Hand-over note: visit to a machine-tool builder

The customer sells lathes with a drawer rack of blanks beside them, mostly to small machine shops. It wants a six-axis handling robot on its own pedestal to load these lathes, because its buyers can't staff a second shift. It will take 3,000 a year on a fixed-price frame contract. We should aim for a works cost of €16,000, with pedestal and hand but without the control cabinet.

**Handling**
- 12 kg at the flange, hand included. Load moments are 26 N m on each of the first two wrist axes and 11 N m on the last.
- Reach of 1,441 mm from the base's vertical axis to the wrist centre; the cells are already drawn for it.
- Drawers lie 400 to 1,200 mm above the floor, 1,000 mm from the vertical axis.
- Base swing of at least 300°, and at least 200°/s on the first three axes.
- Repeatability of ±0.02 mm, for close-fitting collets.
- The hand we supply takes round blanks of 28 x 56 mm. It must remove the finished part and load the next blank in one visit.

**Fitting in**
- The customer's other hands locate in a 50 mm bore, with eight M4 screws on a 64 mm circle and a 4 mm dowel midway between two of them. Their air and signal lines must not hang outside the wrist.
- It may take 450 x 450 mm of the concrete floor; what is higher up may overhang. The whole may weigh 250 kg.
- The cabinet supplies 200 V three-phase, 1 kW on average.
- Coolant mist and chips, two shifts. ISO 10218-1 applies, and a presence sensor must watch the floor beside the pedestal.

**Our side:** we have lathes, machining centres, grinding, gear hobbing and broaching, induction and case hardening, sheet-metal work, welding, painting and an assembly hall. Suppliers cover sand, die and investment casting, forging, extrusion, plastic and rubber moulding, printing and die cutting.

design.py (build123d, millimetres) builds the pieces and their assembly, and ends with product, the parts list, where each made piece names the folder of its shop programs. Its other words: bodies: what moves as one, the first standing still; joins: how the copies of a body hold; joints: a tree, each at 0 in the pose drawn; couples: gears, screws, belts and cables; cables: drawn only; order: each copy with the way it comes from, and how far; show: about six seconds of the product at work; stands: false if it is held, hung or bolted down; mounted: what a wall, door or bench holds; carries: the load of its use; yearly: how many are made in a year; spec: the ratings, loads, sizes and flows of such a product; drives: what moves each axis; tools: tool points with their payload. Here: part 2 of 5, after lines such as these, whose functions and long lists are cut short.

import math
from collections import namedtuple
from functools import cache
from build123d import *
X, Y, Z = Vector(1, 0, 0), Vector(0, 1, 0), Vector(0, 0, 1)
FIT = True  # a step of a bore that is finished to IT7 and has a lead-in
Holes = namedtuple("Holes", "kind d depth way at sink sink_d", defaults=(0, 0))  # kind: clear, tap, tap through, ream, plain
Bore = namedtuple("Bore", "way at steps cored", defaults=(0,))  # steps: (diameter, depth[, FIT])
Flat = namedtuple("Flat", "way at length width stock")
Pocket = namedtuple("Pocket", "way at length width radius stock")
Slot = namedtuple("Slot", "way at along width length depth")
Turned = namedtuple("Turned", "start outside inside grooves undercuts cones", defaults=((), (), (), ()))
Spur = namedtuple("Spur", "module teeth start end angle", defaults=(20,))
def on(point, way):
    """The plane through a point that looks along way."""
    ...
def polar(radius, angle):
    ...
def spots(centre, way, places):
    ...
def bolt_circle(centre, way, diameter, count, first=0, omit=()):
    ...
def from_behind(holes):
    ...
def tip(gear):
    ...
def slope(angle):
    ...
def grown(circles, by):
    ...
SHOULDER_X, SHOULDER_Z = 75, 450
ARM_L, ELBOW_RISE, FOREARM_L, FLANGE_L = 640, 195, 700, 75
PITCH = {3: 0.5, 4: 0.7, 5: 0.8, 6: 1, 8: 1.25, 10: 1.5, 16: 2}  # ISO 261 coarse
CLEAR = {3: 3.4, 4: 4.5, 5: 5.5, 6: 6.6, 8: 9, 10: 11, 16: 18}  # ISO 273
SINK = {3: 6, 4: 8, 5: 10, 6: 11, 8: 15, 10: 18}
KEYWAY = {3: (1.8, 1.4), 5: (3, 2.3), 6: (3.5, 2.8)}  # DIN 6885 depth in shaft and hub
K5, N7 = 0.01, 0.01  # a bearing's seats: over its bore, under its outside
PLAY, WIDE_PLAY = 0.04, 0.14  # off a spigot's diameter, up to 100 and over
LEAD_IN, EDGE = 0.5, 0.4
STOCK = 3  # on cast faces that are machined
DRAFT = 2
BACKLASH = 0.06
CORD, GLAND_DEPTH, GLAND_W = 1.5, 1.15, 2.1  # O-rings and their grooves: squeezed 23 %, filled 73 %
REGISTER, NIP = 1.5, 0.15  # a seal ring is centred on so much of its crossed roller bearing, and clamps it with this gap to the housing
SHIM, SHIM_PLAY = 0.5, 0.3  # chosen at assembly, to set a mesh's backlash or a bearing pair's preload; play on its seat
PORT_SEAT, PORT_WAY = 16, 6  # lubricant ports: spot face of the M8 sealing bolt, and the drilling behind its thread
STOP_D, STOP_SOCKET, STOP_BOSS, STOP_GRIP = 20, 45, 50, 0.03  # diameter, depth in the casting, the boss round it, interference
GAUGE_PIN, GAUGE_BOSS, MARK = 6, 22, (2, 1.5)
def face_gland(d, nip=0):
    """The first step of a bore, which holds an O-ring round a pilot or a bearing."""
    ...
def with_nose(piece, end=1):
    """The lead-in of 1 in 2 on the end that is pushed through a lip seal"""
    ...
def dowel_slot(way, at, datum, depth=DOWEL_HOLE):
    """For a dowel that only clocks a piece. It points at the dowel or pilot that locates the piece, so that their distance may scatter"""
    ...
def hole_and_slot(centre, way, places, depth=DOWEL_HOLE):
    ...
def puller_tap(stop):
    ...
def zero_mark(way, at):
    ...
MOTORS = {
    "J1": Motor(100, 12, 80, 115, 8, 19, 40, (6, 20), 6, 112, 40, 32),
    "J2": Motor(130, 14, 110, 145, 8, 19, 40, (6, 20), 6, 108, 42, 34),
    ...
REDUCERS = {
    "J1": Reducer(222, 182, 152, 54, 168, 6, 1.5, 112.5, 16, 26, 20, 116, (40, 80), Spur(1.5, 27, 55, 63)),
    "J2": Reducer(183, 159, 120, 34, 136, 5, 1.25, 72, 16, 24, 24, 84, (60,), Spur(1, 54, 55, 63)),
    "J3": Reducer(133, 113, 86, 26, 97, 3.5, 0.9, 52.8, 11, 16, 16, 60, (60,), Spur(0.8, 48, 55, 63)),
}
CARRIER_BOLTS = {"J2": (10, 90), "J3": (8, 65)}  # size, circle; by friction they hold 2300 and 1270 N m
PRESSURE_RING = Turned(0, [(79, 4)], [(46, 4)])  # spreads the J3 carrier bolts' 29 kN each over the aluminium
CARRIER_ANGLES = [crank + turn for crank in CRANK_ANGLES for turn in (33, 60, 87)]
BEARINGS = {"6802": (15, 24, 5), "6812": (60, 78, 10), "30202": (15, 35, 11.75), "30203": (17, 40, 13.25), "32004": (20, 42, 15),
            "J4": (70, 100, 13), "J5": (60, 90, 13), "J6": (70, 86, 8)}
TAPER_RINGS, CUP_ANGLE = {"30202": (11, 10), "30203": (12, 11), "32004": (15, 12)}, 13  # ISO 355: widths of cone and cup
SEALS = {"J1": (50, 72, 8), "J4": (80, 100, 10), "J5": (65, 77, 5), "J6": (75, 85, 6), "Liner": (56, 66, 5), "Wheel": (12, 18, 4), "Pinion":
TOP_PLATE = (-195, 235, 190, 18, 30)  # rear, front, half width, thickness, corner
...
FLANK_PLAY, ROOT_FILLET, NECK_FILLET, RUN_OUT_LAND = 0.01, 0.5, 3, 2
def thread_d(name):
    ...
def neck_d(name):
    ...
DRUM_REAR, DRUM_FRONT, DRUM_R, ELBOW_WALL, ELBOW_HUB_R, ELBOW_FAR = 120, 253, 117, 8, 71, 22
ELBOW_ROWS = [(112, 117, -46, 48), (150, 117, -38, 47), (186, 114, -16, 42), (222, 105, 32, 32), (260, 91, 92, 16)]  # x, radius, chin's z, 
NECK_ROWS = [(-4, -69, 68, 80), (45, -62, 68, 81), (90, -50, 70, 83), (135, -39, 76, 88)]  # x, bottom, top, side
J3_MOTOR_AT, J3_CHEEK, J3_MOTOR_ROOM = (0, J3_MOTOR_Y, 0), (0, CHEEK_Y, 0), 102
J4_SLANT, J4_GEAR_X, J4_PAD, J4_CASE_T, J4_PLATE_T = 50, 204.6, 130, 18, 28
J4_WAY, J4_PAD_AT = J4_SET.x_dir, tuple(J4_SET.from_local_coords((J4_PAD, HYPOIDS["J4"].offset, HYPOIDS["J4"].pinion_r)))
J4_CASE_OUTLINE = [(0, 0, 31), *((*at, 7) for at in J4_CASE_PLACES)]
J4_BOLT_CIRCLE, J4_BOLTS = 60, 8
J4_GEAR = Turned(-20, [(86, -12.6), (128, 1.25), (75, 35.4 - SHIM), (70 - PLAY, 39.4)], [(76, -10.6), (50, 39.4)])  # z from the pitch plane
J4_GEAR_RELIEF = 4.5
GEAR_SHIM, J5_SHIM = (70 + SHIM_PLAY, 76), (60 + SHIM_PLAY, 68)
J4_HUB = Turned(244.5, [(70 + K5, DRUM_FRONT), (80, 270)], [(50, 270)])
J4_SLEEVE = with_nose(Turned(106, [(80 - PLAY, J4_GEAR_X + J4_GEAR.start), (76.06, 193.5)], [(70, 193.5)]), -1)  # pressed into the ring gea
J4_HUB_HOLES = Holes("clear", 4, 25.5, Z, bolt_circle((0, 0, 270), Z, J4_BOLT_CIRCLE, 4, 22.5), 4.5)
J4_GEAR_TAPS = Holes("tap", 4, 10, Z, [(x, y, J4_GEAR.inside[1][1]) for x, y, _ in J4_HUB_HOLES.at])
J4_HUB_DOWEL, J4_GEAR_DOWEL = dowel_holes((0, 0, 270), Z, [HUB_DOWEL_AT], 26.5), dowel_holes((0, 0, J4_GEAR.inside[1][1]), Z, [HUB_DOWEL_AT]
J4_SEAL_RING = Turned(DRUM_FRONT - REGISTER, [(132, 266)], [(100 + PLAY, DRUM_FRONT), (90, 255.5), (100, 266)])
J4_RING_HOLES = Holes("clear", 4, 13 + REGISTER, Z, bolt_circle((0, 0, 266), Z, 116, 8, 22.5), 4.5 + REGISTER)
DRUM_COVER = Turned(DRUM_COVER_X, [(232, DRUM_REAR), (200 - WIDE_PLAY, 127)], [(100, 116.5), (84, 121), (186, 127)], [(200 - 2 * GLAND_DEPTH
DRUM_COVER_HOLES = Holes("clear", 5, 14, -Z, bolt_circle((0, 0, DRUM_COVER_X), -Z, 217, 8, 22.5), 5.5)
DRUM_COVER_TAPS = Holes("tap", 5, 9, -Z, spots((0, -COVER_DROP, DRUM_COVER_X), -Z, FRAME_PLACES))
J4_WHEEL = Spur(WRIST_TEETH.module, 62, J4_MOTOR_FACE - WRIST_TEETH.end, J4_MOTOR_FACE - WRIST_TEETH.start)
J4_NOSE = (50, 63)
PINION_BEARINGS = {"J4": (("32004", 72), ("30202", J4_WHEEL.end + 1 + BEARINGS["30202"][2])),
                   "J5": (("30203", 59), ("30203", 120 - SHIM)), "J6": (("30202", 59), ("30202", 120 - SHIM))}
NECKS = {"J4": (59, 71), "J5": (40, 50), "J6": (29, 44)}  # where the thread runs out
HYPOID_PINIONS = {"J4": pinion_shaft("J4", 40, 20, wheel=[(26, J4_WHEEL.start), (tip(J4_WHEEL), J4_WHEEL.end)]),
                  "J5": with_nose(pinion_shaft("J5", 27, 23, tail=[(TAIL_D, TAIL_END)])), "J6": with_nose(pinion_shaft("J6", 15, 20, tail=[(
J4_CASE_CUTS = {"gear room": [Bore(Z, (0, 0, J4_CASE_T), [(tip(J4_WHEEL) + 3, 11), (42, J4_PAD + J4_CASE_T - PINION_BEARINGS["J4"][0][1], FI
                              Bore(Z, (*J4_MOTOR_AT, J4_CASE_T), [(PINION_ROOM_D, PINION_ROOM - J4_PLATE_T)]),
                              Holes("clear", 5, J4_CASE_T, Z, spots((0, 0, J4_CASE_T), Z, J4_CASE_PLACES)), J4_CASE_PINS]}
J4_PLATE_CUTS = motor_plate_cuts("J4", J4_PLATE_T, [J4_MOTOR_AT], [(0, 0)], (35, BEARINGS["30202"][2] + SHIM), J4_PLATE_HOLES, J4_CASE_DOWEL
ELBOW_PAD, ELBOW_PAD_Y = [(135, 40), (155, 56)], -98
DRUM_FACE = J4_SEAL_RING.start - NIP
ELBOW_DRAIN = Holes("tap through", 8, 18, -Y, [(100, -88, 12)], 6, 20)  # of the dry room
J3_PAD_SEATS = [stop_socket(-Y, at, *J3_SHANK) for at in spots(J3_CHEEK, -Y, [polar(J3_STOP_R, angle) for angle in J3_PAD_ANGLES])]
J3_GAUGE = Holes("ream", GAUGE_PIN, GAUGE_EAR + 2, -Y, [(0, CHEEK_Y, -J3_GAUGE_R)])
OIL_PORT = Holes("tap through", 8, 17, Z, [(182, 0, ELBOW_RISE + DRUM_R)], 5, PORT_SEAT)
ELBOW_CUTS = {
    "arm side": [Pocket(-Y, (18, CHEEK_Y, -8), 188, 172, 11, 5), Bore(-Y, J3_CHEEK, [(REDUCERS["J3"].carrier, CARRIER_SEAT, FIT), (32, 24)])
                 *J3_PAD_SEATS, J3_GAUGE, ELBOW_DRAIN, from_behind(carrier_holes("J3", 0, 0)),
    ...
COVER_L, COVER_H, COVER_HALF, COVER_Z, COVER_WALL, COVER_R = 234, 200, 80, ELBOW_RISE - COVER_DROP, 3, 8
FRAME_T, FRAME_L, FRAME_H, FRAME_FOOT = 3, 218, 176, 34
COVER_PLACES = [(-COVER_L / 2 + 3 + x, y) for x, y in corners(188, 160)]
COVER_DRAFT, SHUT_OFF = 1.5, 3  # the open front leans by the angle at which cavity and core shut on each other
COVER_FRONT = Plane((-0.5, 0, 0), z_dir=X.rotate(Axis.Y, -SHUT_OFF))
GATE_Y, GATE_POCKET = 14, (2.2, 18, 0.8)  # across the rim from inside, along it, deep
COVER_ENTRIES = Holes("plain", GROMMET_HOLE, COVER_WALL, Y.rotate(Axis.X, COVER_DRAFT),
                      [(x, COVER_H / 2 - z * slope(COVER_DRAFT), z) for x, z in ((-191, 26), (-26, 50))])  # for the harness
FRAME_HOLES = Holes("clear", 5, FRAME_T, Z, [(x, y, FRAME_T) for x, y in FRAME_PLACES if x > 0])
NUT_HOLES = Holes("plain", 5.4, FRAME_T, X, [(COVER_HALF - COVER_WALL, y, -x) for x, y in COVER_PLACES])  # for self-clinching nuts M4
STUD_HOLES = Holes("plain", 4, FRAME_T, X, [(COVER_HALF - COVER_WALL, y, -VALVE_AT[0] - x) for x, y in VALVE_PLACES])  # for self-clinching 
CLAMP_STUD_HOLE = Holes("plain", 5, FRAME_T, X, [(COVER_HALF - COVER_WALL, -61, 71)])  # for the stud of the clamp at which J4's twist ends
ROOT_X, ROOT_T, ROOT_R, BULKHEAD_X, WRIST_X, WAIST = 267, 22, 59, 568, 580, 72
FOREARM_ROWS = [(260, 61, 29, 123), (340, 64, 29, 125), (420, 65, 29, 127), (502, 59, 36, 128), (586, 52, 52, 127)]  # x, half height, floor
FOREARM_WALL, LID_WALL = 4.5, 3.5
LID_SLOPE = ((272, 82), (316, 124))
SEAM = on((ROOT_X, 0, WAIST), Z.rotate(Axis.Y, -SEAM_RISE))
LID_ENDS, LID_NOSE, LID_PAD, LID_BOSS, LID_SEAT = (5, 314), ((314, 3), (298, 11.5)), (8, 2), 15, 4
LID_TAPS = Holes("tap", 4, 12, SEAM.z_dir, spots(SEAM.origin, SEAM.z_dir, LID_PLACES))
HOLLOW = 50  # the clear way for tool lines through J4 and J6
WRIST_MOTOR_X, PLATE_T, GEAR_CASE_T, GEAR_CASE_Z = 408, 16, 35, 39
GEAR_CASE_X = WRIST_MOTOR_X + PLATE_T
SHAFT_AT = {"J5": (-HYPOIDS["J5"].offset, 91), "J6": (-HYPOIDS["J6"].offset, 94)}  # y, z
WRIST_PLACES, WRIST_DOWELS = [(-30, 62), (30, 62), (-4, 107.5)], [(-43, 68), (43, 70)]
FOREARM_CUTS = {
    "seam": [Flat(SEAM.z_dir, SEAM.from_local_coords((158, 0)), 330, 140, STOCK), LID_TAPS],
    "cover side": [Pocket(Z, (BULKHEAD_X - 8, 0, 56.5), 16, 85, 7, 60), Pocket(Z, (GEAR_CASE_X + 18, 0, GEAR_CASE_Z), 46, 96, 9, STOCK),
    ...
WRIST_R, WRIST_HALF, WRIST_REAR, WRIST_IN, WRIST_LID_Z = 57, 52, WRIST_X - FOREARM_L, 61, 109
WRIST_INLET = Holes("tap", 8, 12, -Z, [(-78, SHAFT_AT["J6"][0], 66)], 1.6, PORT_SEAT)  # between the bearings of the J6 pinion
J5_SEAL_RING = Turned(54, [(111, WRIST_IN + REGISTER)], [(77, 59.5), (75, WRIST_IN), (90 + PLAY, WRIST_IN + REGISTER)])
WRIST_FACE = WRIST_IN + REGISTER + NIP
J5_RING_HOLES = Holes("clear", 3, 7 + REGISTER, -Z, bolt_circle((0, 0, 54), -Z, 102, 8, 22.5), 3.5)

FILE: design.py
WRIST_BOX_CUTS = {
    "bearing side": [Bore(-Z, (0, 0, WRIST_FACE - STOCK), [(2 * WRIST_R, STOCK)], (76,)),
                     Bore(-Z, (0, 0, WRIST_FACE), [face_gland(90, NIP), (90, 13 - REGISTER - NIP, FIT), (81, 18)], (72, 72, 72)),
                     Holes("tap", 3, 8, -Z, [(x, y, WRIST_FACE) for x, y, _ in J5_RING_HOLES.at]), WRIST_INLET],
    "cover side": [Bore(Z, (0, 0, 118), [(113, 118 - WRIST_LID_Z), (95, 41, FIT)], (72, 72)), Holes("tap", 3, 8, Z, bolt_circle((0, 0, WRIST_LID_Z), Z, 102.5, 6))],
    "rear": [Flat(-X, (WRIST_REAR, 0, 86), 108, 66, 4),
             *(Bore(-X, (WRIST_REAR, *at), [face_gland(d), (d, -WRIST_REAR - near, FIT), (d - 10, 1 - WRIST_REAR - near)])
               for name, at in SHAFT_AT.items() for size, near in PINION_BEARINGS[name][:1] for d in BEARINGS[size][1:2]),
             Holes("plain", 19, 33, -X, [(WRIST_REAR + 62, *at) for at in SHAFT_AT.values()]),
             Holes("tap", 6, 15, -X, [(WRIST_REAR, *at) for at in WRIST_PLACES]), *hole_and_slot((WRIST_REAR, 0, 0), -X, [(y, -z) for y, z in WRIST_DOWELS])],
}
PITCH_Z = {name: z - HYPOIDS[name].pinion_r for name, (_, z) in SHAFT_AT.items()}
# The cross shaft runs in two 30202, back to back. The upper one takes 2.9 kN at J6's peak (C0 14.5 kN) and 1.95 kN at its rated torque (C 15.8 kN)
CROSS_CONES = (48, 81)  # their backs
CROSS_CUPS = (CROSS_CONES[0] + BEARINGS["30202"][2], CROSS_CONES[1] - BEARINGS["30202"][2])
CROSS_D, CROSS_CUP_D, CROSS_SHOULDER = *BEARINGS["30202"][:2], 21
J5_GEAR = Turned(48, [(43 - PLAY, 73.5), (60 - PLAY, 74 + SHIM), (68, 78), (HYPOIDS["J5"].outer, PITCH_Z["J5"] + 1)],
                 [(CROSS_CUP_D - N7, CROSS_CUPS[0]), (29, CROSS_CUPS[1]), (CROSS_CUP_D - N7, 82), (HYPOIDS["J5"].inner, PITCH_Z["J5"] + 1)])
J5_GEAR_HOLES = Holes("clear", 4, 8.5, Z, bolt_circle((0, 0, 82), Z, 51.5, 8, 22.5), 4.5)
# The J6 ring gear is pressed on the shaft's ground end and keyed. An M6 holds it down with 16 kN: its seat opens at 64 N m, and the mesh tilts it with 30 at most
J6_HUB_END, J6_GEAR_RELIEF, CROSS_KEY, CROSS_KEY_Z = 99, 2.5, (5, 12), 91
J6_GEAR = Turned(CROSS_CONES[1] + SHIM, [(CROSS_SHOULDER + 1, 83), (HYPOIDS["J6"].outer, PITCH_Z["J6"] + 1), (28, J6_HUB_END)], [(CROSS_D - N7, J6_HUB_END)])
J6_KEYWAY = (CROSS_KEY[0], CROSS_D / 2 + KEYWAY[CROSS_KEY[0]][1], J6_GEAR.start, J6_HUB_END)
CROSS_KEY_AT = (CROSS_D / 2 - KEYWAY[CROSS_KEY[0]][0], 0, CROSS_KEY_Z)
J6_PULLER_TAPS = Holes("tap through", 4, 3.5, Z, bolt_circle((0, 0, J6_GEAR.outside[1][1] - J6_GEAR_RELIEF), Z, 41, 2, 90))  # draw the gear off when its shim is changed
SHAFT_WASHER = Turned(J6_HUB_END, [(25, J6_HUB_END + 4)], [(CLEAR[6], J6_HUB_END + 4)])
BACK_CONE_H = 2.25  # blunts the outer ends of its steeply slanted teeth
CROSS_TEETH = Spur(1.5, 24, 33.5, 40.5)
CROSS_SHAFT = Turned(CROSS_TEETH.start, [(tip(CROSS_TEETH), CROSS_TEETH.end), (CROSS_SHOULDER, CROSS_CONES[0]), (CROSS_D + K5, J6_HUB_END - 0.5)])
SPACER_Z = (CROSS_CONES[0] + TAPER_RINGS["30202"][0], CROSS_CONES[1] - TAPER_RINGS["30202"][0])
BEARING_SPACER = Turned(SPACER_Z[0], [(CROSS_SHOULDER, SPACER_Z[1])], [(CROSS_D + 0.2, SPACER_Z[1])])  # ground to the pair's preload; carries the screw's force past the rollers
CROSS_SHAFT_TAP = Holes("tap", 6, 14, Z, [(0, 0, CROSS_SHAFT.outside[-1][1])])

# ---------------------------------------------------------------- wrist housing, J6 and hand: z along J6, J5 along y

HOUSING_R, HOUSING_TOP, HOUSING_END, HOUSING_CIRCLE = 52, -38, 58, 95
HOUSING_FACE = HOUSING_END - REGISTER - NIP
SEAL_SLEEVE = Turned(52.5, [(65, WRIST_IN)], [(60 + PLAY, WRIST_IN)])  # the hard track of the J5 lip seal, and the bearing's shoulder
WRIST_OUTLET = Holes("tap through", 8, 13, Y, [(0, HOUSING_R, 0)], 2, PORT_SEAT)
NECK_D, NECK_END, HOUSING_CORE = 60 + K5, 73, 74
HOUSING_CUTS = {
    "flange end": [Flat(Z, (0, 0, HOUSING_FACE), 108, 108, 4), Bore(Z, (0, 0, HOUSING_FACE), [face_gland(86, NIP), (86, 8 - REGISTER - NIP, FIT), (81, 50)], (HOUSING_CORE,) * 3),
                   Holes("tap", 3, 8, Z, bolt_circle((0, 0, HOUSING_FACE), Z, HOUSING_CIRCLE, 8, 22.5))],
    "top": [Flat(-Z, (0, 0, HOUSING_TOP), 108, 108, 4), Bore(-Z, (0, 0, HOUSING_TOP), [(82, 6, FIT), (81, 47)], (HOUSING_CORE,) * 2),
            Holes("tap", 3, 8, -Z, bolt_circle((0, 0, HOUSING_TOP), -Z, HOUSING_CIRCLE, 4, 45))],
    "oil port": [WRIST_OUTLET],
    "neck": [Flat(-Y, (0, -NECK_END, 0), 74, 74, 4), Bore(-Y, (0, -NECK_END, 0), [(43, 42, FIT)]),
             Holes("tap", 4, 10, -Y, bolt_circle((0, -NECK_END, 0), -Y, 51.5, 8, 22.5))],
}
LINER_D, LINER_SEAL_Z, LINER_END = SEALS["Liner"][0], 30, 33.5  # its nose ends beyond the seal, in a recess of the flange gear
LINER = with_nose(Turned(HOUSING_TOP - 6, [(104, HOUSING_TOP), (82 - PLAY, HOUSING_TOP + 5), (LINER_D, LINER_END)], [(HOLLOW, LINER_END)],
                         [(82 - 2 * GLAND_DEPTH, HOUSING_TOP + 1.5, HOUSING_TOP + 1.5 + GLAND_W)]))
LINER_HOLES = Holes("clear", 3, 6, -Z, bolt_circle((0, 0, LINER.start), -Z, HOUSING_CIRCLE, 4, 45), 3)
CROWN_TEETH, CROWN_TOP, CROWN_ROOT, CROWN_D = 48, 16.8, 19.8, (70, 79)
FLANGE_GEAR = Turned(CROWN_TOP, [(CROWN_D[1], 27), (75, 50 - SHIM), (70 - PLAY, 53)],
                     [(CROWN_D[0], 23), (SEALS["Liner"][1], LINER_SEAL_Z), (LINER_D + 2, LINER_END + 0.5), (HOLLOW, 53)])
FLANGE = Turned(53.2, [(70 + K5, HOUSING_END), (75, FLANGE_L)], [(HOLLOW, FLANGE_L)])
FLANGE_HOLES = Holes("clear", 4, FLANGE_L - FLANGE.start, Z, bolt_circle((0, 0, FLANGE_L), Z, 61, 4, 22.5), 5)
FLANGE_GEAR_TAPS = Holes("tap", 4, 10, Z, [(x, y, 53) for x, y, _ in FLANGE_HOLES.at])
TOOL_CIRCLE, TOOL_DOWEL_ANGLE = 64, 67.5
TOOL_TAPS = Holes("tap", 4, 10, Z, bolt_circle((0, 0, FLANGE_L), Z, TOOL_CIRCLE, 8))
TOOL_DOWEL = Holes("ream", 4, 7, Z, [(*polar(TOOL_CIRCLE / 2, TOOL_DOWEL_ANGLE), FLANGE_L)])
J6_SEAL_RING = Turned(HOUSING_END - REGISTER, [(104, 67)], [(86 + PLAY, HOUSING_END), (81, 60.5), (85, 67)])
J6_RING_HOLES = Holes("clear", 3, 9 + REGISTER, Z, bolt_circle((0, 0, 67), Z, HOUSING_CIRCLE, 8, 22.5), 3.5 + REGISTER)
# The mark on the J6 seal ring meets that on the J5 seal ring and that on the flange.
J4_MARK, J5_MARK, J6_MARK, FLANGE_MARK = (zero_mark(way, way * ring.outside[-1][0] / 2 + Z * z)
                                          for way, ring, z in ((X, J4_SEAL_RING, 263), (X, J5_SEAL_RING, 57), (-Y, J6_SEAL_RING, 62), (-Y, FLANGE, 70)))
HAND_DISC, HAND_WEB, HAND_SPIGOT, GRIPPER_Z = (75, 10), (32, 46, 90, 5), 3, 52
GRIPPER, JAW, JAW_STROKE = (44, 64, 52), (20, 9, 22), 6  # x, y, z in the gripper's frame
GRIPPER_PLACES = [(-16, -14), (16, 14)]
HAND_HOLES = Holes("clear", 4, HAND_DISC[1], Z, bolt_circle((0, 0, HAND_DISC[1]), Z, TOOL_CIRCLE, 4, 45))
HAND_CUTS = {
    "flange side": [from_behind(HAND_HOLES), Bore(-Z, (0, 0, -HAND_SPIGOT), [(24, 35)]),
                    dowel_slot(-Z, (*polar(TOOL_CIRCLE / 2, TOOL_DOWEL_ANGLE), 0), (0, 0, 0), 6)],
    "air way": [Holes("plain", 18, HAND_WEB[1], Y, [(0, HAND_WEB[1] / 2, 22)])],
    **{f"gripper seat {k}": [Holes("tap", 5, 11, X * s, [(s * HAND_WEB[0] / 2, -s * v, GRIPPER_Z + u) for u, v in GRIPPER_PLACES])] for k, s in ((1, 1), (2, -1))},
}
BLANK = Turned(0, [(28, 56)])
FINGER, FINGER_GAP, FINGER_GRIP = (54, 22, 11), 11, 10  # the gap is from the gripper's axis to a finger
FINGER_HOLES = Holes("clear", 4, FINGER[2], Z, [(x, 0, FINGER[2]) for x in (6, 16)], 4.5)
FINGER_SEAT = Bore(X, (FINGER[0], 0, -FINGER_GAP), [(28, FINGER_GRIP)])


# ================================================================ sketches and features


def half_section(points):
    """A closed outline of (radius, z), to revolve about Z."""
    with BuildSketch(Plane.XZ) as sketch:
        with BuildLine():
            Polyline(*points, close=True)
        make_face()
    return sketch.sketch


def hull_path(circles):
    """Where a band round circles (u, v, radius), taken anticlockwise, meets each, passes its middle, and leaves it."""
    leave = [math.atan2(b[1] - a[1], b[0] - a[0]) - math.acos((a[2] - b[2]) / math.dist(a[:2], b[:2])) for a, b in zip(circles, [*circles[1:], circles[0]])]
    arcs = []
    for k, (u, v, radius) in enumerate(circles):
        wrap = (leave[k] - leave[k - 1]) % math.tau
        arcs.append([(u + radius * math.cos(leave[k - 1] + wrap * t), v + radius * math.sin(leave[k - 1] + wrap * t)) for t in (0, 0.5, 1)])
    return arcs


def hull(plane, circles):
    """A section of arcs and their tangents."""
    arcs = hull_path(circles)
    with BuildSketch(plane) as sketch:
        with BuildLine():
            for arc, following in zip(arcs, [*arcs[1:], arcs[0]]):
                ThreePointArc(*arc)
                Line(arc[2], following[0])
        make_face()
    return sketch.sketch


def oblong(u0, u1, v0, v1, radius):
    return [(u1 - radius, v1 - radius, radius), (u0 + radius, v1 - radius, radius), (u0 + radius, v0 + radius, radius), (u1 - radius, v0 + radius, radius)]


def stepped(start, steps, sign):
    """The (radius, z) line of the outside (sign 1) or the inside (-1) of a turned piece. Edges are chamfered, but for those of necks and deep in narrow holes."""
    line = []
    for k, (d, end) in enumerate(steps):
        low, high = (d > 0 and all(sign * (d - other) > 2 * EDGE and d >= 12 for other, _ in beyond) for beyond in (steps[:k], steps[k + 1:]))
        line += [(d / 2 - sign * EDGE, start), (d / 2, start + EDGE)] if low else [(d / 2, start)]
        line += [(d / 2, end - EDGE), (d / 2 - sign * EDGE, end)] if high else [(d / 2, end)]
        start = end
    return line


def outside_line(piece):
    """The stepped outside with its cones."""
    line = stepped(piece.start, piece.outside, 1)
    for (first_d, start), (last_d, end) in piece.cones:
        before = [(r, z) for r, z in line if z < start or piece.start < z == start and r > first_d / 2]
        line = [*before, (first_d / 2, start), (last_d / 2, end), *((r, z) for r, z in line if z > end)]
    return line


def turned_section(piece):
    inside = stepped(piece.start, piece.inside or [(0, piece.outside[-1][1])], -1)
    with BuildSketch(Plane.XZ) as sketch:
        with BuildLine():
            Polyline(*outside_line(piece), *inside[::-1], close=True)
        make_face()
        for d, start, end in piece.grooves:
            with Locations((d / 2, start)):
                Rectangle(2 * GLAND_DEPTH, end - start, align=Align.MIN, mode=Mode.SUBTRACT)
        for d, start, end in piece.undercuts:
            with Locations((0, start)):
                Rectangle(d / 2, end - start, align=Align.MIN, mode=Mode.SUBTRACT)
    return sketch.sketch


def hole_steps(holes):
    """Diameters and depths of one hole, from its mouth."""
    steps = [(holes.sink_d or SINK[holes.d], holes.sink)] if holes.sink else []
    if holes.depth:
        steps.append((CLEAR[holes.d] if holes.kind == "clear" else holes.d, holes.depth))
    if holes.kind == "tap":
        steps.append((holes.d - PITCH[holes.d], holes.depth + 2 * PITCH[holes.d]))
    if holes.kind == "ream":
        steps.append((holes.d - 0.2, holes.depth + 1))
    return steps


def bore_line(bore):
    line, top = [(0, 0)], 0
    for d, depth, *fit in bore.steps:
        line += [(d / 2 + LEAD_IN, -top), (d / 2, -top - LEAD_IN)] if fit else [(d / 2, -top)]
        line.append((d / 2, -depth))
        top = depth
    return [*line, (0, -top)]


def slot_mouth(slot):
    with BuildSketch(Plane(slot.at, x_dir=slot.along, z_dir=slot.way)) as mouth:
        SlotOverall(slot.length, slot.width)
    return mouth.sketch


def machine(*features):
    """Cuts flats, pockets, slots, bores and holes in the part that is being built."""
    for feature in features:
        if isinstance(feature, Holes):
            with Locations(*(on(point, feature.way) for point in feature.at)):
                for d, depth in hole_steps(feature):
                    Cylinder(d / 2, depth, align=BELOW, mode=Mode.SUBTRACT)
        elif isinstance(feature, Bore):
            revolve(on(feature.at, feature.way) * half_section(bore_line(feature)), Axis(feature.at, feature.way), mode=Mode.SUBTRACT)
        elif isinstance(feature, Slot):
            extrude(slot_mouth(feature), feature.depth, dir=-feature.way, mode=Mode.SUBTRACT)
        elif isinstance(feature, Pocket):
            floor = hull(on(feature.at, feature.way), oblong(-feature.length / 2, feature.length / 2, -feature.width / 2, feature.width / 2, feature.radius))
            extrude(floor, feature.stock + 1, dir=feature.way, mode=Mode.SUBTRACT)
        else:
            with Locations(on(feature.at, feature.way)):
                Box(feature.length, feature.width, feature.stock + 1, align=ABOVE, mode=Mode.SUBTRACT)


def all_of(cuts):
    return [feature for side in cuts.values() for feature in side]


def cut_teeth(gear):
    """Involute gaps, with a tooth on +x."""
    radius, angle = gear.module * gear.teeth / 2, math.radians(gear.angle)
    base, root, top = radius * math.cos(angle), radius - 1.25 * gear.module, radius + 1.05 * gear.module

    def flank(r, side):
        rolled = math.acos(min(base / r, 1))
        half = (math.pi * gear.module / 2 + BACKLASH) / (2 * radius) + math.tan(rolled) - rolled - math.tan(angle) + angle
        return polar(r, side * math.degrees(half))

    foot = max(base, root)
    with BuildSketch(Plane.XY.offset(gear.start)) as gaps:
        with BuildSketch(mode=Mode.PRIVATE) as gap:
            with BuildLine():
                for side in (-1, 1):
                    ThreePointArc(flank(foot, side), flank((foot + top) / 2, side), flank(top, side))
                    if foot > root:
                        Line(flank(root, side), flank(foot, side))
                Line(flank(root, -1), flank(root, 1))
                Polyline(flank(top, -1), (top + gear.module, 0), flank(top, 1))
            make_face()
        with PolarLocations(0, gear.teeth, 180 / gear.teeth):
            add(gap.sketch)
    extrude(gaps.sketch, gear.end - gear.start, dir=Z, mode=Mode.SUBTRACT)


def thread_flank(gears, side, radius):
    """How far a flank of the pinion's thread lies from the middle of its crest."""
    return side * (gears.pitch / 4 - (radius - gears.pinion_r) * slope(gears.flanks[side > 0]))


def gap_edge(gears, roll, side):
    """Where the flank that just clears the pinion's thread crosses the pitch plane, beside the tooth line, where so much of that line is unrolled."""
    base, rise, edge = gears.teeth * gears.pitch / math.tau, math.copysign(gears.starts * gears.pitch / math.tau, gears.offset), 0
    top = TOOTH_TOP * gears.pitch
    grid = [(gears.pinion_r * k / 50, top * n / 10) for k in range(-35, 36) for n in range(-10, 11)]
    thread = [(across, h) for across, h in grid if math.hypot(across, gears.pinion_r - h) <= gears.pinion_r + top]

    def overlap(radius, across, h):
        y, below = abs(gears.offset) + across, gears.pinion_r - h
        crest = roll + base * (math.asin(base / radius) - math.asin(y / radius)) + rise * math.atan(across / below)
        return side * (crest + thread_flank(gears, side, math.hypot(below, across)) - math.sqrt(radius**2 - y**2))

    for _ in range(3):
        edge += side * max(overlap(math.hypot(base, roll + edge + side * h * slope(FLANK)), across, h) for across, h in thread)
    return edge + side * FLANK_PLAY


def hypoid_gap(gears, pitch_z, beyond=0.55, stations=7):
    """Sections across a ring gear's gap: a plane and two flanks, each from its top to its root."""
    base, hand, sections = gears.teeth * gears.pitch / math.tau, math.copysign(1, gears.offset), []
    first, final = (math.sqrt(d**2 / 4 - base**2) + end * beyond * gears.pitch for d, end in ((gears.inner, -1), (gears.outer, 1)))
    heights = (TOOTH_TOP * gears.pitch + 0.05, -TOOTH_TOP * gears.pitch - ROOT_FILLET / 2)
    for k in range(stations):
        roll = first + (final - first) * k / (stations - 1)
        plane = Plane(Rot(0, 0, hand * math.degrees(roll / base)) * Pos(roll, hand * base, pitch_z) * Plane.XZ.location)
        sections.append((plane, *([(gap_edge(gears, roll, side) + side * h * slope(FLANK), h) for h in heights] for side in (-1, 1))))
    return sections


def crown_half_gap(reach, z):
    """Half the gap that a tooth of the cross shaft rolls out of the face gear, so far out from J6 and so far from the shaft's axis."""
    gear = CROSS_TEETH
    radius, angle = gear.module * gear.teeth / 2, math.radians(gear.angle)

    def swept(y):
        rolled = math.acos(min(radius * math.cos(angle) / math.hypot(y, z), 1))
        tooth = (math.pi * gear.module / 2 - BACKLASH) / (2 * radius) + math.tan(angle) - angle - math.tan(rolled) + rolled
        turn = (math.atan(y / z) - tooth) * gear.teeth / CROWN_TEETH
        return (y - reach * math.sin(turn)) / math.cos(turn)

    return max(swept(math.sqrt(tip(gear) ** 2 / 4 - z**2) * k / 100) for k in range(-100, 101)) + 2 * FLANK_PLAY


def crown_gap(stations=5):
    """Sections across a gap of the face gear; its pressure angle grows outward from 15 to 31 degrees."""
    first, final, sections = CROWN_D[0] / 2 - 0.1, CROWN_D[1] / 2 + 0.1, []
    top, step = CROWN_TOP - 0.05, (CROWN_ROOT - CROWN_TOP + 0.05) / 3
    for k in range(stations):
        reach = first + (final - first) * k / (stations - 1)
        high, middle, low = (crown_half_gap(reach, top + n * step) for n in range(3))
        flank = [(high, top), (low, top + 2 * step), (high + 3 * (low - middle), CROWN_ROOT)]
        sections.append((Plane((0, reach, 0), x_dir=X, z_dir=Y), *([(side * half, -z) for half, z in flank] for side in (-1, 1))))
    return sections


def cut_gaps(sections, count):
    with BuildPart(mode=Mode.PRIVATE) as gap:
        for plane, *flanks in sections:
            with BuildSketch(plane) as outline:
                with BuildLine():
                    for flank in flanks:
                        (Line if len(flank) == 2 else ThreePointArc)(*flank)
                    for end in (0, -1):
                        Line(*(flank[end] for flank in flanks))
                make_face()
                fillet(outline.vertices().group_by(Axis.Y)[0], ROOT_FILLET)
        loft()
    with PolarLocations(0, count):
        add(gap.part, mode=Mode.SUBTRACT)


def cut_pinion_thread(name):
    """A right-hand thread with a crest on +x at each whole pitch."""
    gears, piece = HYPOIDS[name], HYPOID_PINIONS[name]
    lead, radii = gears.pitch * gears.starts, (gears.pinion_r - THREAD_ROOT * gears.pitch, thread_d(name) / 2 + 0.1)
    groove = [(r, thread_flank(gears, side, r) - side * gears.pitch / 2) for side in (-1, 1) for r in radii[::side]]
    with BuildPart() as turn:
        with BuildLine() as path:
            Helix(lead, lead, gears.pinion_r)
        sweep(half_section(groove), path.line, is_frenet=True)
    first = gears.pitch / 2 + lead / 4
    for k in range(math.floor((piece.start - lead - first) / gears.pitch), math.ceil((piece.outside[0][1] - first) / gears.pitch)):
        with Locations(Location((0, 0, first + k * gears.pitch), (0, 0, 90))):
            add(turn.part, mode=Mode.SUBTRACT)


def cut_hexagon(across, start, end):
    with BuildSketch(Plane.XY.offset(start)) as socket:
        RegularPolygon(across / 2, 6, major_radius=False)
    extrude(socket.sketch, end - start, mode=Mode.SUBTRACT)


def cut_keyway(width, reach, start, end):
    with Locations((reach / 2, 0, start)):
        Box(reach, width, end - start, align=ABOVE, mode=Mode.SUBTRACT)


def cut_run_out(piece, gears, depth):
    """The groove between a ring gear's hub and its teeth, where the tooth cutter runs out."""
    (_, top), (hub, _) = piece.outside[1:3]
    with BuildSketch(Plane.XY.offset(top)) as groove:
        Circle(gears.inner / 2)
        Circle(hub / 2 + RUN_OUT_LAND, mode=Mode.SUBTRACT)
    extrude(groove.sketch, -depth, mode=Mode.SUBTRACT)


def boss(at, way, d, height):
    """A drafted boss with its top at a point."""
    with Locations(on(at, way)):
        Cone(d / 2 + height * math.tan(math.radians(DRAFT)), d / 2, height, align=BELOW)


def keep_between(plane, start, end, parting=0, reach=200):
    """Trims the part to start..end along the plane's x, with both ends drafted away from the parting."""
    lean = reach * math.tan(math.radians(1.2))
    with BuildSketch(plane) as lozenge:
        Polygon((start, parting), (start + lean, parting - reach), (end - lean, parting - reach), (end, parting), (end - lean, parting + reach), (start + lean, parting + reach), align=None)
    extrude(lozenge.sketch, 2 * reach, both=True, mode=Mode.INTERSECT)


ABOVE, BELOW = (Align.CENTER, Align.CENTER, Align.MIN), (Align.CENTER, Align.CENTER, Align.MAX)


# ================================================================ pedestal


def pedestal_plate(sizes, *holes):
    rear, front, half, thickness, corner = sizes
    with BuildPart() as plate:
        with BuildSketch() as outline:
            with Locations(((rear + front) / 2, 0)):
                Rectangle(front - rear, 2 * half)
            chamfer(outline.vertices(), corner)
        extrude(amount=thickness)
        machine(*holes)
    return plate.part


def make_floor_plate():
    return pedestal_plate(FLOOR_PLATE, ANCHORS, FLOOR_HOLDING)


def make_top_plate():
    with BuildPart() as plate:
        add(pedestal_plate(TOP_PLATE, TOP_PLATE_TAPS))
        Cylinder(ISLAND_D / 2, TOP_PLATE[3] + FACING, align=ABOVE)
        machine(TOP_PLATE_DOWELS, ISLAND_HOLES)
    return plate.part


def make_side_wall():
    with BuildPart() as wall:
        with BuildSketch():
            Polygon((WALL_HEEL, 0), (WALL_FRONT, 0), (WALL_FRONT, WALL_H), (WALL_REAR, WALL_H), (WALL_REAR, WALL_H - WALL_DROP), align=None)
        extrude(amount=WALL_T)
        machine(WALL_HOLDING)
    return wall.part


def make_cross_wall():
    with BuildPart() as wall:
        with BuildSketch():
            Rectangle(2 * WALL_Y, WALL_H, align=(Align.CENTER, Align.MIN))
            with Locations((0, WALL_H / 2)):
                RectangleRounded(140, 230, 40, mode=Mode.SUBTRACT)  # cable way
        extrude(amount=WALL_T)
    return wall.part


def make_gusset():
    foot, height, land = GUSSET
    with BuildPart() as gusset:
        with BuildSketch():
            Polygon((0, 0), (foot, 0), (foot, land), (land, height), (0, height), align=None)
        extrude(amount=WALL_T)
    return gusset.part


def make_sensor_bar():
    with BuildPart() as bar:
        Box(*SENSOR_BAR, WALL_T, align=ABOVE)
        machine(SENSOR_BAR_TAPS, PEDESTAL_EARTH_TAP)
    return bar.part


def make_sensor_post():
    width, length, thickness = SENSOR_POST
    with BuildPart() as post:
        extrude(hull(Plane.XY, oblong(-width / 2, width / 2, 25 - length, 25, 8)), thickness)
        machine(SENSOR_POST_HOLES, SENSOR_TAPS)
    return post.part


# ================================================================ base


def base_box(inset):
    """Sections of the connector box, which slopes up into the tower."""
    rows = [(-STOCK, BOX_X, BOX_HALF + 3), (BOX_TOP - inset / 2, BOX_X, BOX_HALF - 2), (BASE_TOP - 7 - inset, -108, 78)]
    return [hull(Plane.XY.offset(z), oblong(x + 1.6 * inset, 0, inset - half, half - inset, 8)) for z, x, half in rows]


@cache
def base_skin():
    with BuildPart() as skin:
        revolve(half_section([(0, -STOCK), (BASE_R, -STOCK), (BASE_R - 5, BASE_TOP - 22), (114, BASE_TOP - 4), (113, BASE_TOP + STOCK), (0, BASE_TOP + STOCK)]))
        fillet(skin.edges().filter_by(GeomType.CIRCLE).sort_by(SortBy.RADIUS)[-2], 25)
        with BuildSketch(Plane.XY.offset(-STOCK)):
            RectangleRounded(FOOT, FOOT, 24)
        extrude(amount=FOOT_T + STOCK, taper=DRAFT)
        fillet([edge for edge in skin.edges() if abs(edge.bounding_box().min.Z - FOOT_T) < 0.01 and edge.bounding_box().size.Z < 0.01], 4)
        loft(base_box(0), ruled=True)
        boss(Vector(STOP_POST_SEAT.at) + Z * STOCK, Z, J1_STOP_BOSS, STOP_POST_Z - 10)
        boss((*J1_GAUGE_AT, BASE_TOP + STOCK), Z, GAUGE_BOSS, 26)
        boss(OUTLET_BOSS_AT, Z, *OUTLET_BOSS)
    return skin.part


@cache
def base_room():
    with BuildPart() as room:
        revolve(half_section([(0, -STOCK), (BASE_R - BASE_WALL, -STOCK), (BASE_R - BASE_WALL - 5, J1_Z - BASE_ROOF), (0, J1_Z - BASE_ROOF)]))
        fillet(room.edges().filter_by(GeomType.CIRCLE).sort_by(Axis.Z)[-1], 14)
        loft(base_box(BASE_WALL)[:2], ruled=True)
        with BuildSketch(on((PANEL_X - 12, 0, PANEL_Z), X)):
            RectangleRounded(*WINDOW)
        extrude(amount=50)
        with Locations(STOP_POST_SEAT.at):
            Cylinder(J1_STOP_BOSS / 2, STOP_SOCKET + 10, align=BELOW, mode=Mode.SUBTRACT)
        with BuildSketch(Plane.XY.offset(-STOCK)):
            with Locations(*((BASE_R, side * TRANSPORT_SPAN[0] / 2) for side in (-1, 1))):
                RectangleRounded(2 * (BASE_R - TRANSPORT_RIB_X), TRANSPORT_RIB_W, 8)
        extrude(amount=BASE_TOP, mode=Mode.SUBTRACT)
    return room.part


def make_base():
    with BuildPart() as base:
        add(base_skin())
        add(base_room(), mode=Mode.SUBTRACT)
        machine(*all_of(BASE_CUTS), FOOT_HOLES, BOX_TAPS, CLAMPING_HOLES)
    return base.part


def make_connector_panel():
    with BuildPart() as panel:
        with BuildSketch():
            RectangleRounded(*PANEL[:2], PANEL_R)
            with Locations(SOCKET_AT):
                RectangleRounded(*SOCKET_CUTOUT, 3, mode=Mode.SUBTRACT)
            with Locations(AIR_AT):
                Circle(AIR_HOLE / 2 + 0.25, mode=Mode.SUBTRACT)
            with Locations(BATTERY_AT):
                RectangleRounded(BATTERY_BOX[0] + 1, BATTERY_BOX[1] + 1, 3, mode=Mode.SUBTRACT)
        extrude(amount=PANEL[2])
        machine(PANEL_HOLES, *PANEL_TAPS)
    return panel.part

def make_panel_gasket():
    with BuildPart() as gasket:
        with BuildSketch():
            RectangleRounded(*PANEL[:2], PANEL_R)
            RectangleRounded(*WINDOW, mode=Mode.SUBTRACT)
            with Locations(*PANEL_PLACES):
                Circle(PANEL_SPACER[1] / 2, mode=Mode.SUBTRACT)
        extrude(amount=GASKET_T)
    return gasket.part


def make_battery_board():
    with BuildPart() as board:
        with BuildSketch():
            Rectangle(*BOARD[:2])
            with Locations(*BOARD_PLACES):
                Circle(1.6, mode=Mode.SUBTRACT)
        extrude(amount=BOARD[2])
    return board.part


def turned(piece, *features):
    with BuildPart() as part:
        revolve(turned_section(piece))
        machine(*features)
    return part.part


def make_cable_tube():
    return turned(CABLE_TUBE)


def make_stop_post():
    return turned(STOP_POST, puller_tap(STOP_POST))


def make_stop_pin():
    return turned(STOP_PIN, puller_tap(STOP_PIN))


def make_j3_stop_pin():
    return turned(J3_STOP_PIN, puller_tap(J3_STOP_PIN))


# ================================================================ turret


@cache
def turret_casting():
    with BuildPart() as turret:
        boss((0, 0, TURRET_TOP), Z, 2 * TURRET_R - 3, TURRET_TOP - TURRET_Z + STOCK)
        fillet(turret.edges().sort_by(Axis.Z)[-1], 4)
        boss((0, 0, TUBE_BOSS_TOP + STOCK), Z, 94, 14)
        lug = [(*polar(TURRET_R - 26, STOP_ANGLE + 180), 44), (*TURRET_STOP_SEAT.at[:2], J1_STOP_BOSS / 2 + 1)]  # of the J1 stop
        extrude(hull(Plane.XY.offset(TURRET_Z - STOCK), lug), STOP_SOCKET + 2 * STOCK + 2, dir=Z, taper=DRAFT)
        boss((*J1_GAUGE_AT, TURRET_Z + GAUGE_EAR), Z, GAUGE_BOSS, GAUGE_EAR + STOCK)
        loft([hull(Plane.XY.offset(z), [(front, UPRIGHT_Y, UPRIGHT_END_R), (rear, UPRIGHT_Y, UPRIGHT_END_R), ((2 * rear + front) / 3 + 18, side + 60, 60)])
              for z, rear, front, side in UPRIGHT_ROWS])
        with BuildSketch(Plane.XY.offset(TURRET_TOP)):  # flutes for the bolts that stand in the upright's flank
            for x, y, _ in J1_CASE_HOLES.at:
                if y < UPRIGHT_Y:
                    SlotCenterPoint((1.1 * x, 1.1 * y), (x, y), 20)
        extrude(amount=130, mode=Mode.SUBTRACT)
        with BuildPart(on((SHOULDER_X, CHEEK_Y - STOCK, SHOULDER_Z), Y)) as barrel:
            Cylinder(BARREL_R, J2_MOTOR_Y - CHEEK_Y + 2 * STOCK, align=ABOVE)
            fillet(barrel.edges().sort_by(Axis.Y)[-1], 12)
        for angle in J2_PAD_ANGLES:
            extrude(hull(on(J2_CHEEK, -Y).offset(STOCK), [(*polar(reach, angle), radius) for reach, radius in J2_LUG]), J2_LUG_T + STOCK, dir=Y)
        boss(Vector(J2_GAUGE.at[0]) - Y * STOCK, -Y, GAUGE_BOSS + 6, GAUGE_EAR + STOCK)
        with Locations(on((SHOULDER_X, CHEEK_Y - STOCK, SHOULDER_Z), -Y)):  # room for the reducer and the stop
            Cylinder(CHEEK_R - STOCK, 40, align=ABOVE, mode=Mode.SUBTRACT)
        with Locations((*J1_MOTOR_AT[:2], TURRET_TOP)):  # neck and square seat of the J1 motor
            Cone(31, 35, J1_MOTOR_Z - TURRET_TOP - 10, align=ABOVE)
        with BuildSketch(on(J1_MOTOR_AT, Z).offset(-16)):
            RectangleRounded(98, 96, 10)
        extrude(amount=16 + STOCK)
        with Locations((0, 0, TURRET_Z - STOCK)):
            Cone(68, 66, 36, align=ABOVE, mode=Mode.SUBTRACT)
        with Locations(on((SHOULDER_X, WEB_Y + STOCK, SHOULDER_Z), Y)):
            Cone(50, 52, 32, align=ABOVE, mode=Mode.SUBTRACT)
    return turret.part


def make_turret():
    with BuildPart() as turret:
        add(turret_casting())
        machine(*all_of(TURRET_CUTS))
    return turret.part


def make_centre_gear():
    with BuildPart() as gear:
        revolve(turned_section(CENTRE_GEAR))
        cut_teeth(CENTRE_TEETH)
        machine(CENTRE_GEAR_HOLES)
    return gear.part


def pinion_keyway(name):
    """Width, reach from the axis, start and end."""
    motor, piece = MOTORS[name], PINIONS[name]
    return motor.key[0], motor.shaft / 2 + KEYWAY[motor.key[0]][1], piece.start, piece.undercuts[0][1]


def motor_pinion(name):
    with BuildPart() as pinion:
        revolve(turned_section(PINIONS[name]))
        cut_teeth(PINION_TEETH[name])
        cut_keyway(*pinion_keyway(name))
    return pinion.part


def make_j1_pinion():
    return motor_pinion("J1")


def make_j2_pinion():
    return motor_pinion("J2")


def make_j3_pinion():
    return motor_pinion("J3")


def make_wrist_pinion():
    return motor_pinion("Wrist")


# ================================================================ lower arm


def arm_outline(z, front, rear, lower, upper):
    (a0, a1), (b0, b1) = ARM_HUB_ANGLES
    low = [Vector(polar(ARM_HUB_R[0] - lower, angle)) for angle in (a0, 200, a1)]
    high = [Vector(polar(ARM_HUB_R[1] - upper, angle)) + X * ARM_L for angle in (b0, 0, b1)]
    with BuildSketch(Plane.XY.offset(z)) as sketch:
        with BuildLine():
            shoulder, elbow = ThreePointArc(*low), ThreePointArc(*high)
            Spline(low[2], *((x, y - rear) for x, y in ARM_REAR), high[0], tangents=(shoulder % 1, elbow % 0))
            Spline(high[2], *((x, y + front) for x, y in ARM_FRONT), low[0], tangents=(elbow % 1, shoulder % 0))
        make_face()
    return sketch.sketch


@cache
def arm_skin():
    with BuildPart() as skin:
        loft([arm_outline(*layer) for layer in ARM_INNER_LAYERS])
        loft([arm_outline(*layer) for layer in ARM_OUTER_LAYERS])
        for x, radius in zip((0, ARM_L), ARM_HUB_R):
            boss((x, 0, -STOCK), -Z, 2 * radius - 9, 8)
        for places, d in (([ARM_STOP_RELIEF.at], STOP_BOSS), ([ARM_PIN_SEAT.at], J3_SHANK[0] + 12), ([*ARM_GAUGES.at, *ARM_HARNESS_TAPS.at], GAUGE_BOSS)):
            for x, y, _ in places:
                boss((x, y, -STOCK), -Z, d, 8)
        for at in ARM_CLAMP_TAPS.at:
            boss(at, Z, 17, 30)
        with BuildSketch(Plane.XY.offset(ARM_PARTING)) as lug:
            with Locations(ARM_LUG[:2]):
                Circle(ARM_LUG[2] / 2)
        extrude(lug.sketch, ARM_LUG[3], taper=12)
        extrude(lug.sketch, 4 - ARM_PARTING, taper=DRAFT)
        with Locations((ARM_L, 0, ARM_TOP)):
            Cone(*ARM_RECESS, align=BELOW, mode=Mode.SUBTRACT)
    return skin.part


@cache
def arm_room():
    """The hollow of the beam with the two windows that carry its core, and the grease room of each hub"""
    with BuildPart() as room:
        loft([arm_outline(*layer) for layer in ARM_ROOM_LAYERS])
        split(bisect_by=Plane.YZ.offset(ARM_ROOM_X[0]))
        split(bisect_by=Plane.YZ.offset(ARM_ROOM_X[1]), keep=Keep.BOTTOM)
        with Locations(*((x, y, -STOCK) for x, y in ARM_WINDOWS)):
            Cylinder(ARM_WINDOW_D / 2, 20, align=ABOVE)
        with Locations(ARM_STOP_RELIEF.at):  # the post's boss ties both walls to the hub
            Cylinder(STOP_BOSS / 2 + 1, ARM_TOP, align=ABOVE, mode=Mode.SUBTRACT)
        with Locations(ARM_PIN_SEAT.at):
            Cylinder(STOP_BOSS / 2, J3_SHANK[1] + 5, align=ABOVE, mode=Mode.SUBTRACT)
        with Locations(*ARM_GAUGES.at):
            Cylinder(GAUGE_BOSS / 2, 15, align=ABOVE, mode=Mode.SUBTRACT)
        with Locations(*ARM_CLAMP_TAPS.at):
            Cylinder(8, 21, align=BELOW, mode=Mode.SUBTRACT)
        for name, x, widest, top in (("J2", 0, 82, ARM_TOP - 9), ("J3", ARM_L, 64, ARM_TOP - 17)):
            with Locations((x, 0)):
                Cylinder(widest + 10, ARM_TOP, align=ABOVE, mode=Mode.SUBTRACT)
            mouth = REDUCERS[name].body / 2 - STOCK
            line = [(0, -STOCK), (mouth, -STOCK), (mouth, 22), (widest, 30), (widest, top - 20), (widest - 16, top), (0, top)]
            revolve(Pos(x, 0) * half_section(line), Axis((x, 0, 0), Z))
    return room.part


def make_lower_arm():
    with BuildPart() as arm:
        add(arm_skin())
        add(arm_room(), mode=Mode.SUBTRACT)
        machine(*all_of(ARM_CUTS))
    return arm.part


def make_conduit_bracket():
    with BuildPart() as bracket:
        extrude(hull(Plane.XY, [(CLAMP_SPAN / 2, 0, 9), (12, CLAMP_REACH + 16, 6), (-12, CLAMP_REACH + 16, 6), (-CLAMP_SPAN / 2, 0, 9)]), BRACKET_T)
        machine(BRACKET_HOLES, BRACKET_TAP)
    return bracket.part


def make_harness_bracket():
    with BuildPart() as bracket:
        extrude(hull(Plane.XY, [(x, y, 9) for x, y, _ in (HARNESS_BRACKET_HOLES.at[0], *HARNESS_BRACKET_TAPS.at)]), BRACKET_T, dir=Z)
        machine(HARNESS_BRACKET_HOLES, HARNESS_BRACKET_TAPS)
    return bracket.part


# ================================================================ elbow and J4


def elbow_section(x, radius, chin, side, wall=0):
    return hull(Plane.YZ.offset(x), [(0, ELBOW_RISE, radius - wall), (-side, chin + 39, 36 - wall), (0, chin + 26, 26 - wall)])


def neck_section(x, bottom, top, side, corner=54, wall=0):
    return hull(Plane.YZ.offset(x), [(0, top - 20, 20 - wall), (18 - side, top - 20, 18 - wall), (-corner, bottom + 28, 26 - wall), (0, bottom + 20, 20 - wall)])


@cache
def elbow_skin():
    with BuildPart() as skin:
        loft([elbow_section(*row) for row in ELBOW_ROWS])
        keep_between(Plane.XY, DRUM_REAR - 6, DRUM_FACE + 5)
        loft([neck_section(*row) for row in NECK_ROWS])
        hub = [(0, CHEEK_Y - STOCK), (ELBOW_HUB_R - 1, CHEEK_Y - STOCK), (ELBOW_HUB_R + 1, 0), (ELBOW_HUB_R, ELBOW_FAR), (0, ELBOW_FAR)]
        revolve(on((0, 0, 0), Y) * half_section(hub), Axis.Y)
        pad = on(J4_PAD_AT, J4_WAY)  # seat of the J4 drive
        loft([hull(pad.offset(STOCK), grown(J4_CASE_OUTLINE, 2)), hull(pad.offset(-60), grown(J4_CASE_OUTLINE, 6))])
        for seat in J3_PAD_SEATS:
            boss(Vector(seat.at) - Y * STOCK, -Y, STOP_BOSS - 6, STOCK - CHEEK_Y)
        boss(Vector(J3_GAUGE.at[0]) - Y * STOCK, -Y, GAUGE_BOSS, STOCK - CHEEK_Y)
        with BuildSketch(on((0, ELBOW_PAD_Y, 0), -Y)):
            SlotCenterPoint((Vector(ELBOW_PAD[0]) + Vector(ELBOW_PAD[1])) / 2, ELBOW_PAD[1], 16)
        extrude(amount=-16, taper=-DRAFT)
    return skin.part


@cache
def elbow_rooms():
    """The oil bath of J4, and the dry room for the J3 motor and the harness"""
    axis = on((0, 0, ELBOW_RISE), X)
    with BuildPart() as bath:
        line = [(0, DRUM_REAR - 8), (97, DRUM_REAR - 8), (97, 142), (108, 152), (106, 186), (97, 222), (88, 234), (42, 234), (42, DRUM_FRONT + 8), (0, DRUM_FRONT + 8)]
        revolve(axis * half_section(line), Axis(axis.origin, X))
        with Locations(OIL_PORT.at[0]):
            Cylinder(11, OIL_PORT.depth - 1, align=BELOW, mode=Mode.SUBTRACT)
    with BuildPart() as dry:
        loft([neck_section(*row, wall=ELBOW_WALL) for row in (*NECK_ROWS[1:3], (135, -38, 76, 82), (180, -13, 84, 80, 47), (212, 25, 90, 72, 38))])
        with Locations(on((0, WEB_Y, 0), -Y)):
            Cylinder(ELBOW_HUB_R - 15, 40, align=ABOVE, mode=Mode.SUBTRACT)
        with Locations(*(on(seat.at, Y) for seat in J3_PAD_SEATS)):
            Cylinder(STOP_BOSS / 2 - 2, J3_SHANK[1] + 5, align=ABOVE, mode=Mode.SUBTRACT)
        with Locations(on(ELBOW_DRAIN.at[0], Y)):
            Cylinder(10, ELBOW_DRAIN.depth - 1, align=ABOVE, mode=Mode.SUBTRACT)
        with Locations(on((0, J3_MOTOR_Y + STOCK, 0), Y)):
            Cylinder(ELBOW_HUB_R - 8, 40, align=BELOW, mode=Mode.SUBTRACT)
        with BuildSketch(on((0, J3_MOTOR_Y + STOCK, 0), Y)):
            RectangleRounded(J3_MOTOR_ROOM, J3_MOTOR_ROOM, 16)
            with Locations((55, 0)):
                RectangleRounded(90, 60, 13)
        extrude(amount=ELBOW_FAR - J3_MOTOR_Y)
    return bath.part, dry.part


def make_elbow_housing():
    with BuildPart() as housing:
        add(elbow_skin())
        add(elbow_rooms(), mode=Mode.SUBTRACT)
        machine(*all_of(ELBOW_CUTS))
    return housing.part


PRESSURE_RING_HOLES = Holes("clear", 8, 4, Z, spots((0, 0, 4), Z, [polar(CARRIER_BOLTS["J3"][1] / 2, angle) for angle in CARRIER_ANGLES]))


def make_pressure_ring():
    return turned(PRESSURE_RING, PRESSURE_RING_HOLES)


def j4_bolt_holes(piece):
    end = piece.outside[-1][1]
    return Holes("clear", 5, end - (piece.inside[0][1] if len(piece.inside) > 1 else piece.start), Z, bolt_circle((0, 0, end), Z, J4_BOLT_CIRCLE, J4_BOLTS))


def make_j4_ring_gear():
    with BuildPart() as gear:
        revolve(turned_section(J4_GEAR))
        cut_run_out(J4_GEAR, HYPOIDS["J4"], J4_GEAR_RELIEF)
        cut_gaps(hypoid_gap(HYPOIDS["J4"], 0), HYPOIDS["J4"].teeth)
        machine(j4_bolt_holes(J4_GEAR), J4_GEAR_TAPS, J4_GEAR_DOWEL)
    return gear.part


def shim(bore, outside):
    with BuildPart() as ring:
        with BuildSketch():
            Circle(outside / 2)
            Circle(bore / 2, mode=Mode.SUBTRACT)
        extrude(amount=SHIM)
    return ring.part


def make_gear_shim():
    return shim(*GEAR_SHIM)


def make_j5_shim():
    return shim(*J5_SHIM)


def make_j4_hub():
    return turned(J4_HUB, j4_bolt_holes(J4_HUB), J4_HUB_HOLES, J4_HUB_DOWEL)


def make_j4_sleeve():
    return turned(J4_SLEEVE)


def make_j4_seal_ring():
    return turned(J4_SEAL_RING, J4_RING_HOLES, J4_MARK)


def make_drum_cover():
    return turned(DRUM_COVER, DRUM_COVER_HOLES, DRUM_COVER_TAPS)


def pinion_section(name):
    start, end = NECKS[name]
    with BuildSketch(Plane.XZ) as neck:
        with Locations((neck_d(name) / 2, start)):
            RectangleRounded(4 * NECK_FILLET, end - start, NECK_FILLET, align=Align.MIN)
    return turned_section(HYPOID_PINIONS[name]) - neck.sketch


def hypoid_pinion(name):
    neck = Plane.XY.offset(HYPOID_PINIONS[name].outside[0][1])
    with BuildPart() as pinion:
        revolve(pinion_section(name))
        split(bisect_by=neck, keep=Keep.BOTTOM)
        cut_pinion_thread(name)
        with BuildPart():
            revolve(pinion_section(name))
            split(bisect_by=neck)
        if name == "J4":
            cut_teeth(J4_WHEEL)
    return pinion.part


def make_j4_hypoid_pinion():
    return hypoid_pinion("J4")


def make_j5_hypoid_pinion():
    return hypoid_pinion("J5")


def make_j6_hypoid_pinion():
    return hypoid_pinion("J6")


def make_j4_gear_case():
    with BuildPart() as case:
        Cylinder((J4_NOSE[0] - PLAY) / 2, J4_NOSE[1], align=BELOW)
        chamfer(case.edges().sort_by(Axis.Z)[0], LEAD_IN)
        extrude(hull(Plane.XY, J4_CASE_OUTLINE), J4_CASE_T)
        machine(*all_of(J4_CASE_CUTS))
    return case.part


def make_j4_motor_plate():
    with BuildPart() as plate:
        extrude(hull(Plane.XY, J4_CASE_OUTLINE), J4_PLATE_T)
        machine(*all_of(J4_PLATE_CUTS))
    return plate.part


def make_cover_bracket():
    """An L of sheet; its foot lies on z = 0, x is crosswise and y up."""
    with BuildPart() as bracket:
        with BuildSketch(Plane.XZ) as section:
            with Locations((COVER_HALF - COVER_WALL, 0)):
                Rectangle(FRAME_FOOT, FRAME_L, align=(Align.MAX, Align.MIN))
            fillet(section.vertices().group_by(Axis.Y)[0].sort_by(Axis.X)[-1], 2 * FRAME_T + 1)
            with Locations((COVER_HALF - COVER_WALL - FRAME_T, FRAME_T)):
                RectangleRounded(2 * FRAME_FOOT, 2 * FRAME_L, FRAME_T + 1, align=(Align.MAX, Align.MIN), mode=Mode.SUBTRACT)
        extrude(amount=FRAME_H / 2, both=True)
        machine(FRAME_HOLES, NUT_HOLES, STUD_HOLES, CLAMP_STUD_HOLE)
    return bracket.part


def cover_body(wall):
    """The outside of half the elbow cover, or the room in it; the rim lies on z = 0 and the open front at x = 0."""
    with BuildPart() as body:
        with BuildSketch():
            with Locations((wall - COVER_L, 0)):
                RectangleRounded(COVER_L + 30, COVER_H - 2 * wall, COVER_R + 3 - wall, align=(Align.MIN, Align.CENTER))
        extrude(amount=COVER_HALF - wall, taper=COVER_DRAFT)
        fillet(body.edges().group_by(Axis.Z)[-1], COVER_R - 1 - wall)
    return body.part


def cover_openings():
    with BuildPart() as openings:
        with Locations(*((x, y, COVER_HALF - COVER_WALL) for x, y in COVER_PLACES)):
            Cone(2.3, 2.4, COVER_WALL, align=ABOVE)
    return openings.part


def make_right_elbow_cover():
    with BuildPart() as cover:
        add(cover_body(0))
        add(cover_body(COVER_WALL), mode=Mode.SUBTRACT)
        split(bisect_by=COVER_FRONT, keep=Keep.BOTTOM)
        add(cover_openings(), mode=Mode.SUBTRACT)
        with Locations((COVER_WALL - COVER_L, -GATE_Y)):
            Box(2 * GATE_POCKET[0], *GATE_POCKET[1:], align=ABOVE, mode=Mode.SUBTRACT)
    return cover.part


def make_left_elbow_cover():
    with BuildPart() as cover:
        add(make_right_elbow_cover())
        machine(COVER_ENTRIES)
    return cover.part


# ================================================================ forearm


def bevel(low, high, wall):
    """Takes off what lies over a slope from one (x, z) up to another."""
    (x0, z0), (x1, z1) = sorted((low, high))
    split(bisect_by=Plane((x0, 0, z0), z_dir=(z0 - z1, 0, x1 - x0)).offset(-wall), keep=Keep.BOTTOM)


def screw_slots(plane, places, width):
    """A slot from each of the cover's screws out through the side."""
    with BuildSketch(plane) as slots:
        with Locations(*((x, y + math.copysign(8, y)) for x, y, *_ in places)):
            SlotCenterToCenter(16, width, rotation=90)
    return slots.sketch


@cache
def forearm_body(wall):
    """The skin of forearm and cover together, or the room in it."""
    with BuildPart() as body:
        sections = []
        for x, half, floor, crown in FOREARM_ROWS:
            side = [(half - 13.5, floor + 12, 12), (half - 12, WAIST, 12), (half - 19.5, crown - 23, 18)]
            circles = [*side, (0, crown - 60, 60), *((-y, z, r) for y, z, r in side[::-1])]
            sections.append(hull(Plane.YZ.offset(x), [(y, z, r - wall) for y, z, r in circles]))
        loft(sections)
        bevel(*LID_SLOPE, wall)
    return body.part


@cache
def forearm_skin():
    with BuildPart() as skin:
        with BuildSketch(Plane.XZ):  # the root flange sweeps into the beam
            with BuildLine():
                heel = Polyline((ROOT_X + 120, 34), (ROOT_X + 120, 50), (ROOT_X - 7, 50), (ROOT_X - 7, -ROOT_R), (ROOT_X + ROOT_T - 2, -ROOT_R))
                ThreePointArc(heel @ 1, (ROOT_X + 54, 2), heel @ 0)
            make_face()
        extrude(amount=ROOT_R + 5, both=True)
        extrude(hull(Plane.YZ.offset(ROOT_X - 7), [(0, 0, ROOT_R - 1), (ROOT_R - 9.4, WAIST, 10), (9.4 - ROOT_R, WAIST, 10)]), 130, dir=X, mode=Mode.INTERSECT)
        with BuildSketch(Plane.XY.offset(31)):  # the open channel for the tool lines
            with Locations((ROOT_X + ROOT_T + 3, 0)):
                RectangleRounded(200, 80, 14, align=(Align.MIN, Align.CENTER))
        extrude(amount=-100, taper=-DRAFT, mode=Mode.SUBTRACT)
        add(forearm_body(0))
        keep_between(Plane.XZ, ROOT_X - 5, WRIST_X + STOCK, WAIST)
        split(bisect_by=SEAM.offset(STOCK), keep=Keep.BOTTOM)
    return skin.part


@cache
def forearm_room():
    with BuildPart() as room:
        add(forearm_body(FOREARM_WALL))
        keep_between(Plane.XZ, ROOT_X + ROOT_T, BULKHEAD_X - 2, WAIST)
        extrude(screw_slots(Plane.XY.offset(WAIST), LID_TAPS.at, LID_BOSS - 1), 60, taper=-1.2, mode=Mode.SUBTRACT)
        extrude(screw_slots(Plane.XY, LID_TAPS.at, LID_BOSS - 1), WAIST, mode=Mode.SUBTRACT)
        with Locations((GEAR_CASE_X + 19, 0, GEAR_CASE_Z + STOCK)):  # pad of the gear case
            Box(32, 84, 20, align=BELOW, mode=Mode.SUBTRACT)
    return room.part


def make_forearm():
    with BuildPart() as forearm:
        add(forearm_skin())
        add(forearm_room(), mode=Mode.SUBTRACT)
        machine(*all_of(FOREARM_CUTS))
    return forearm.part


def lid_body(wall):
    return SEAM.offset(LID_PAD[1]).location.inverse() * forearm_body(wall)
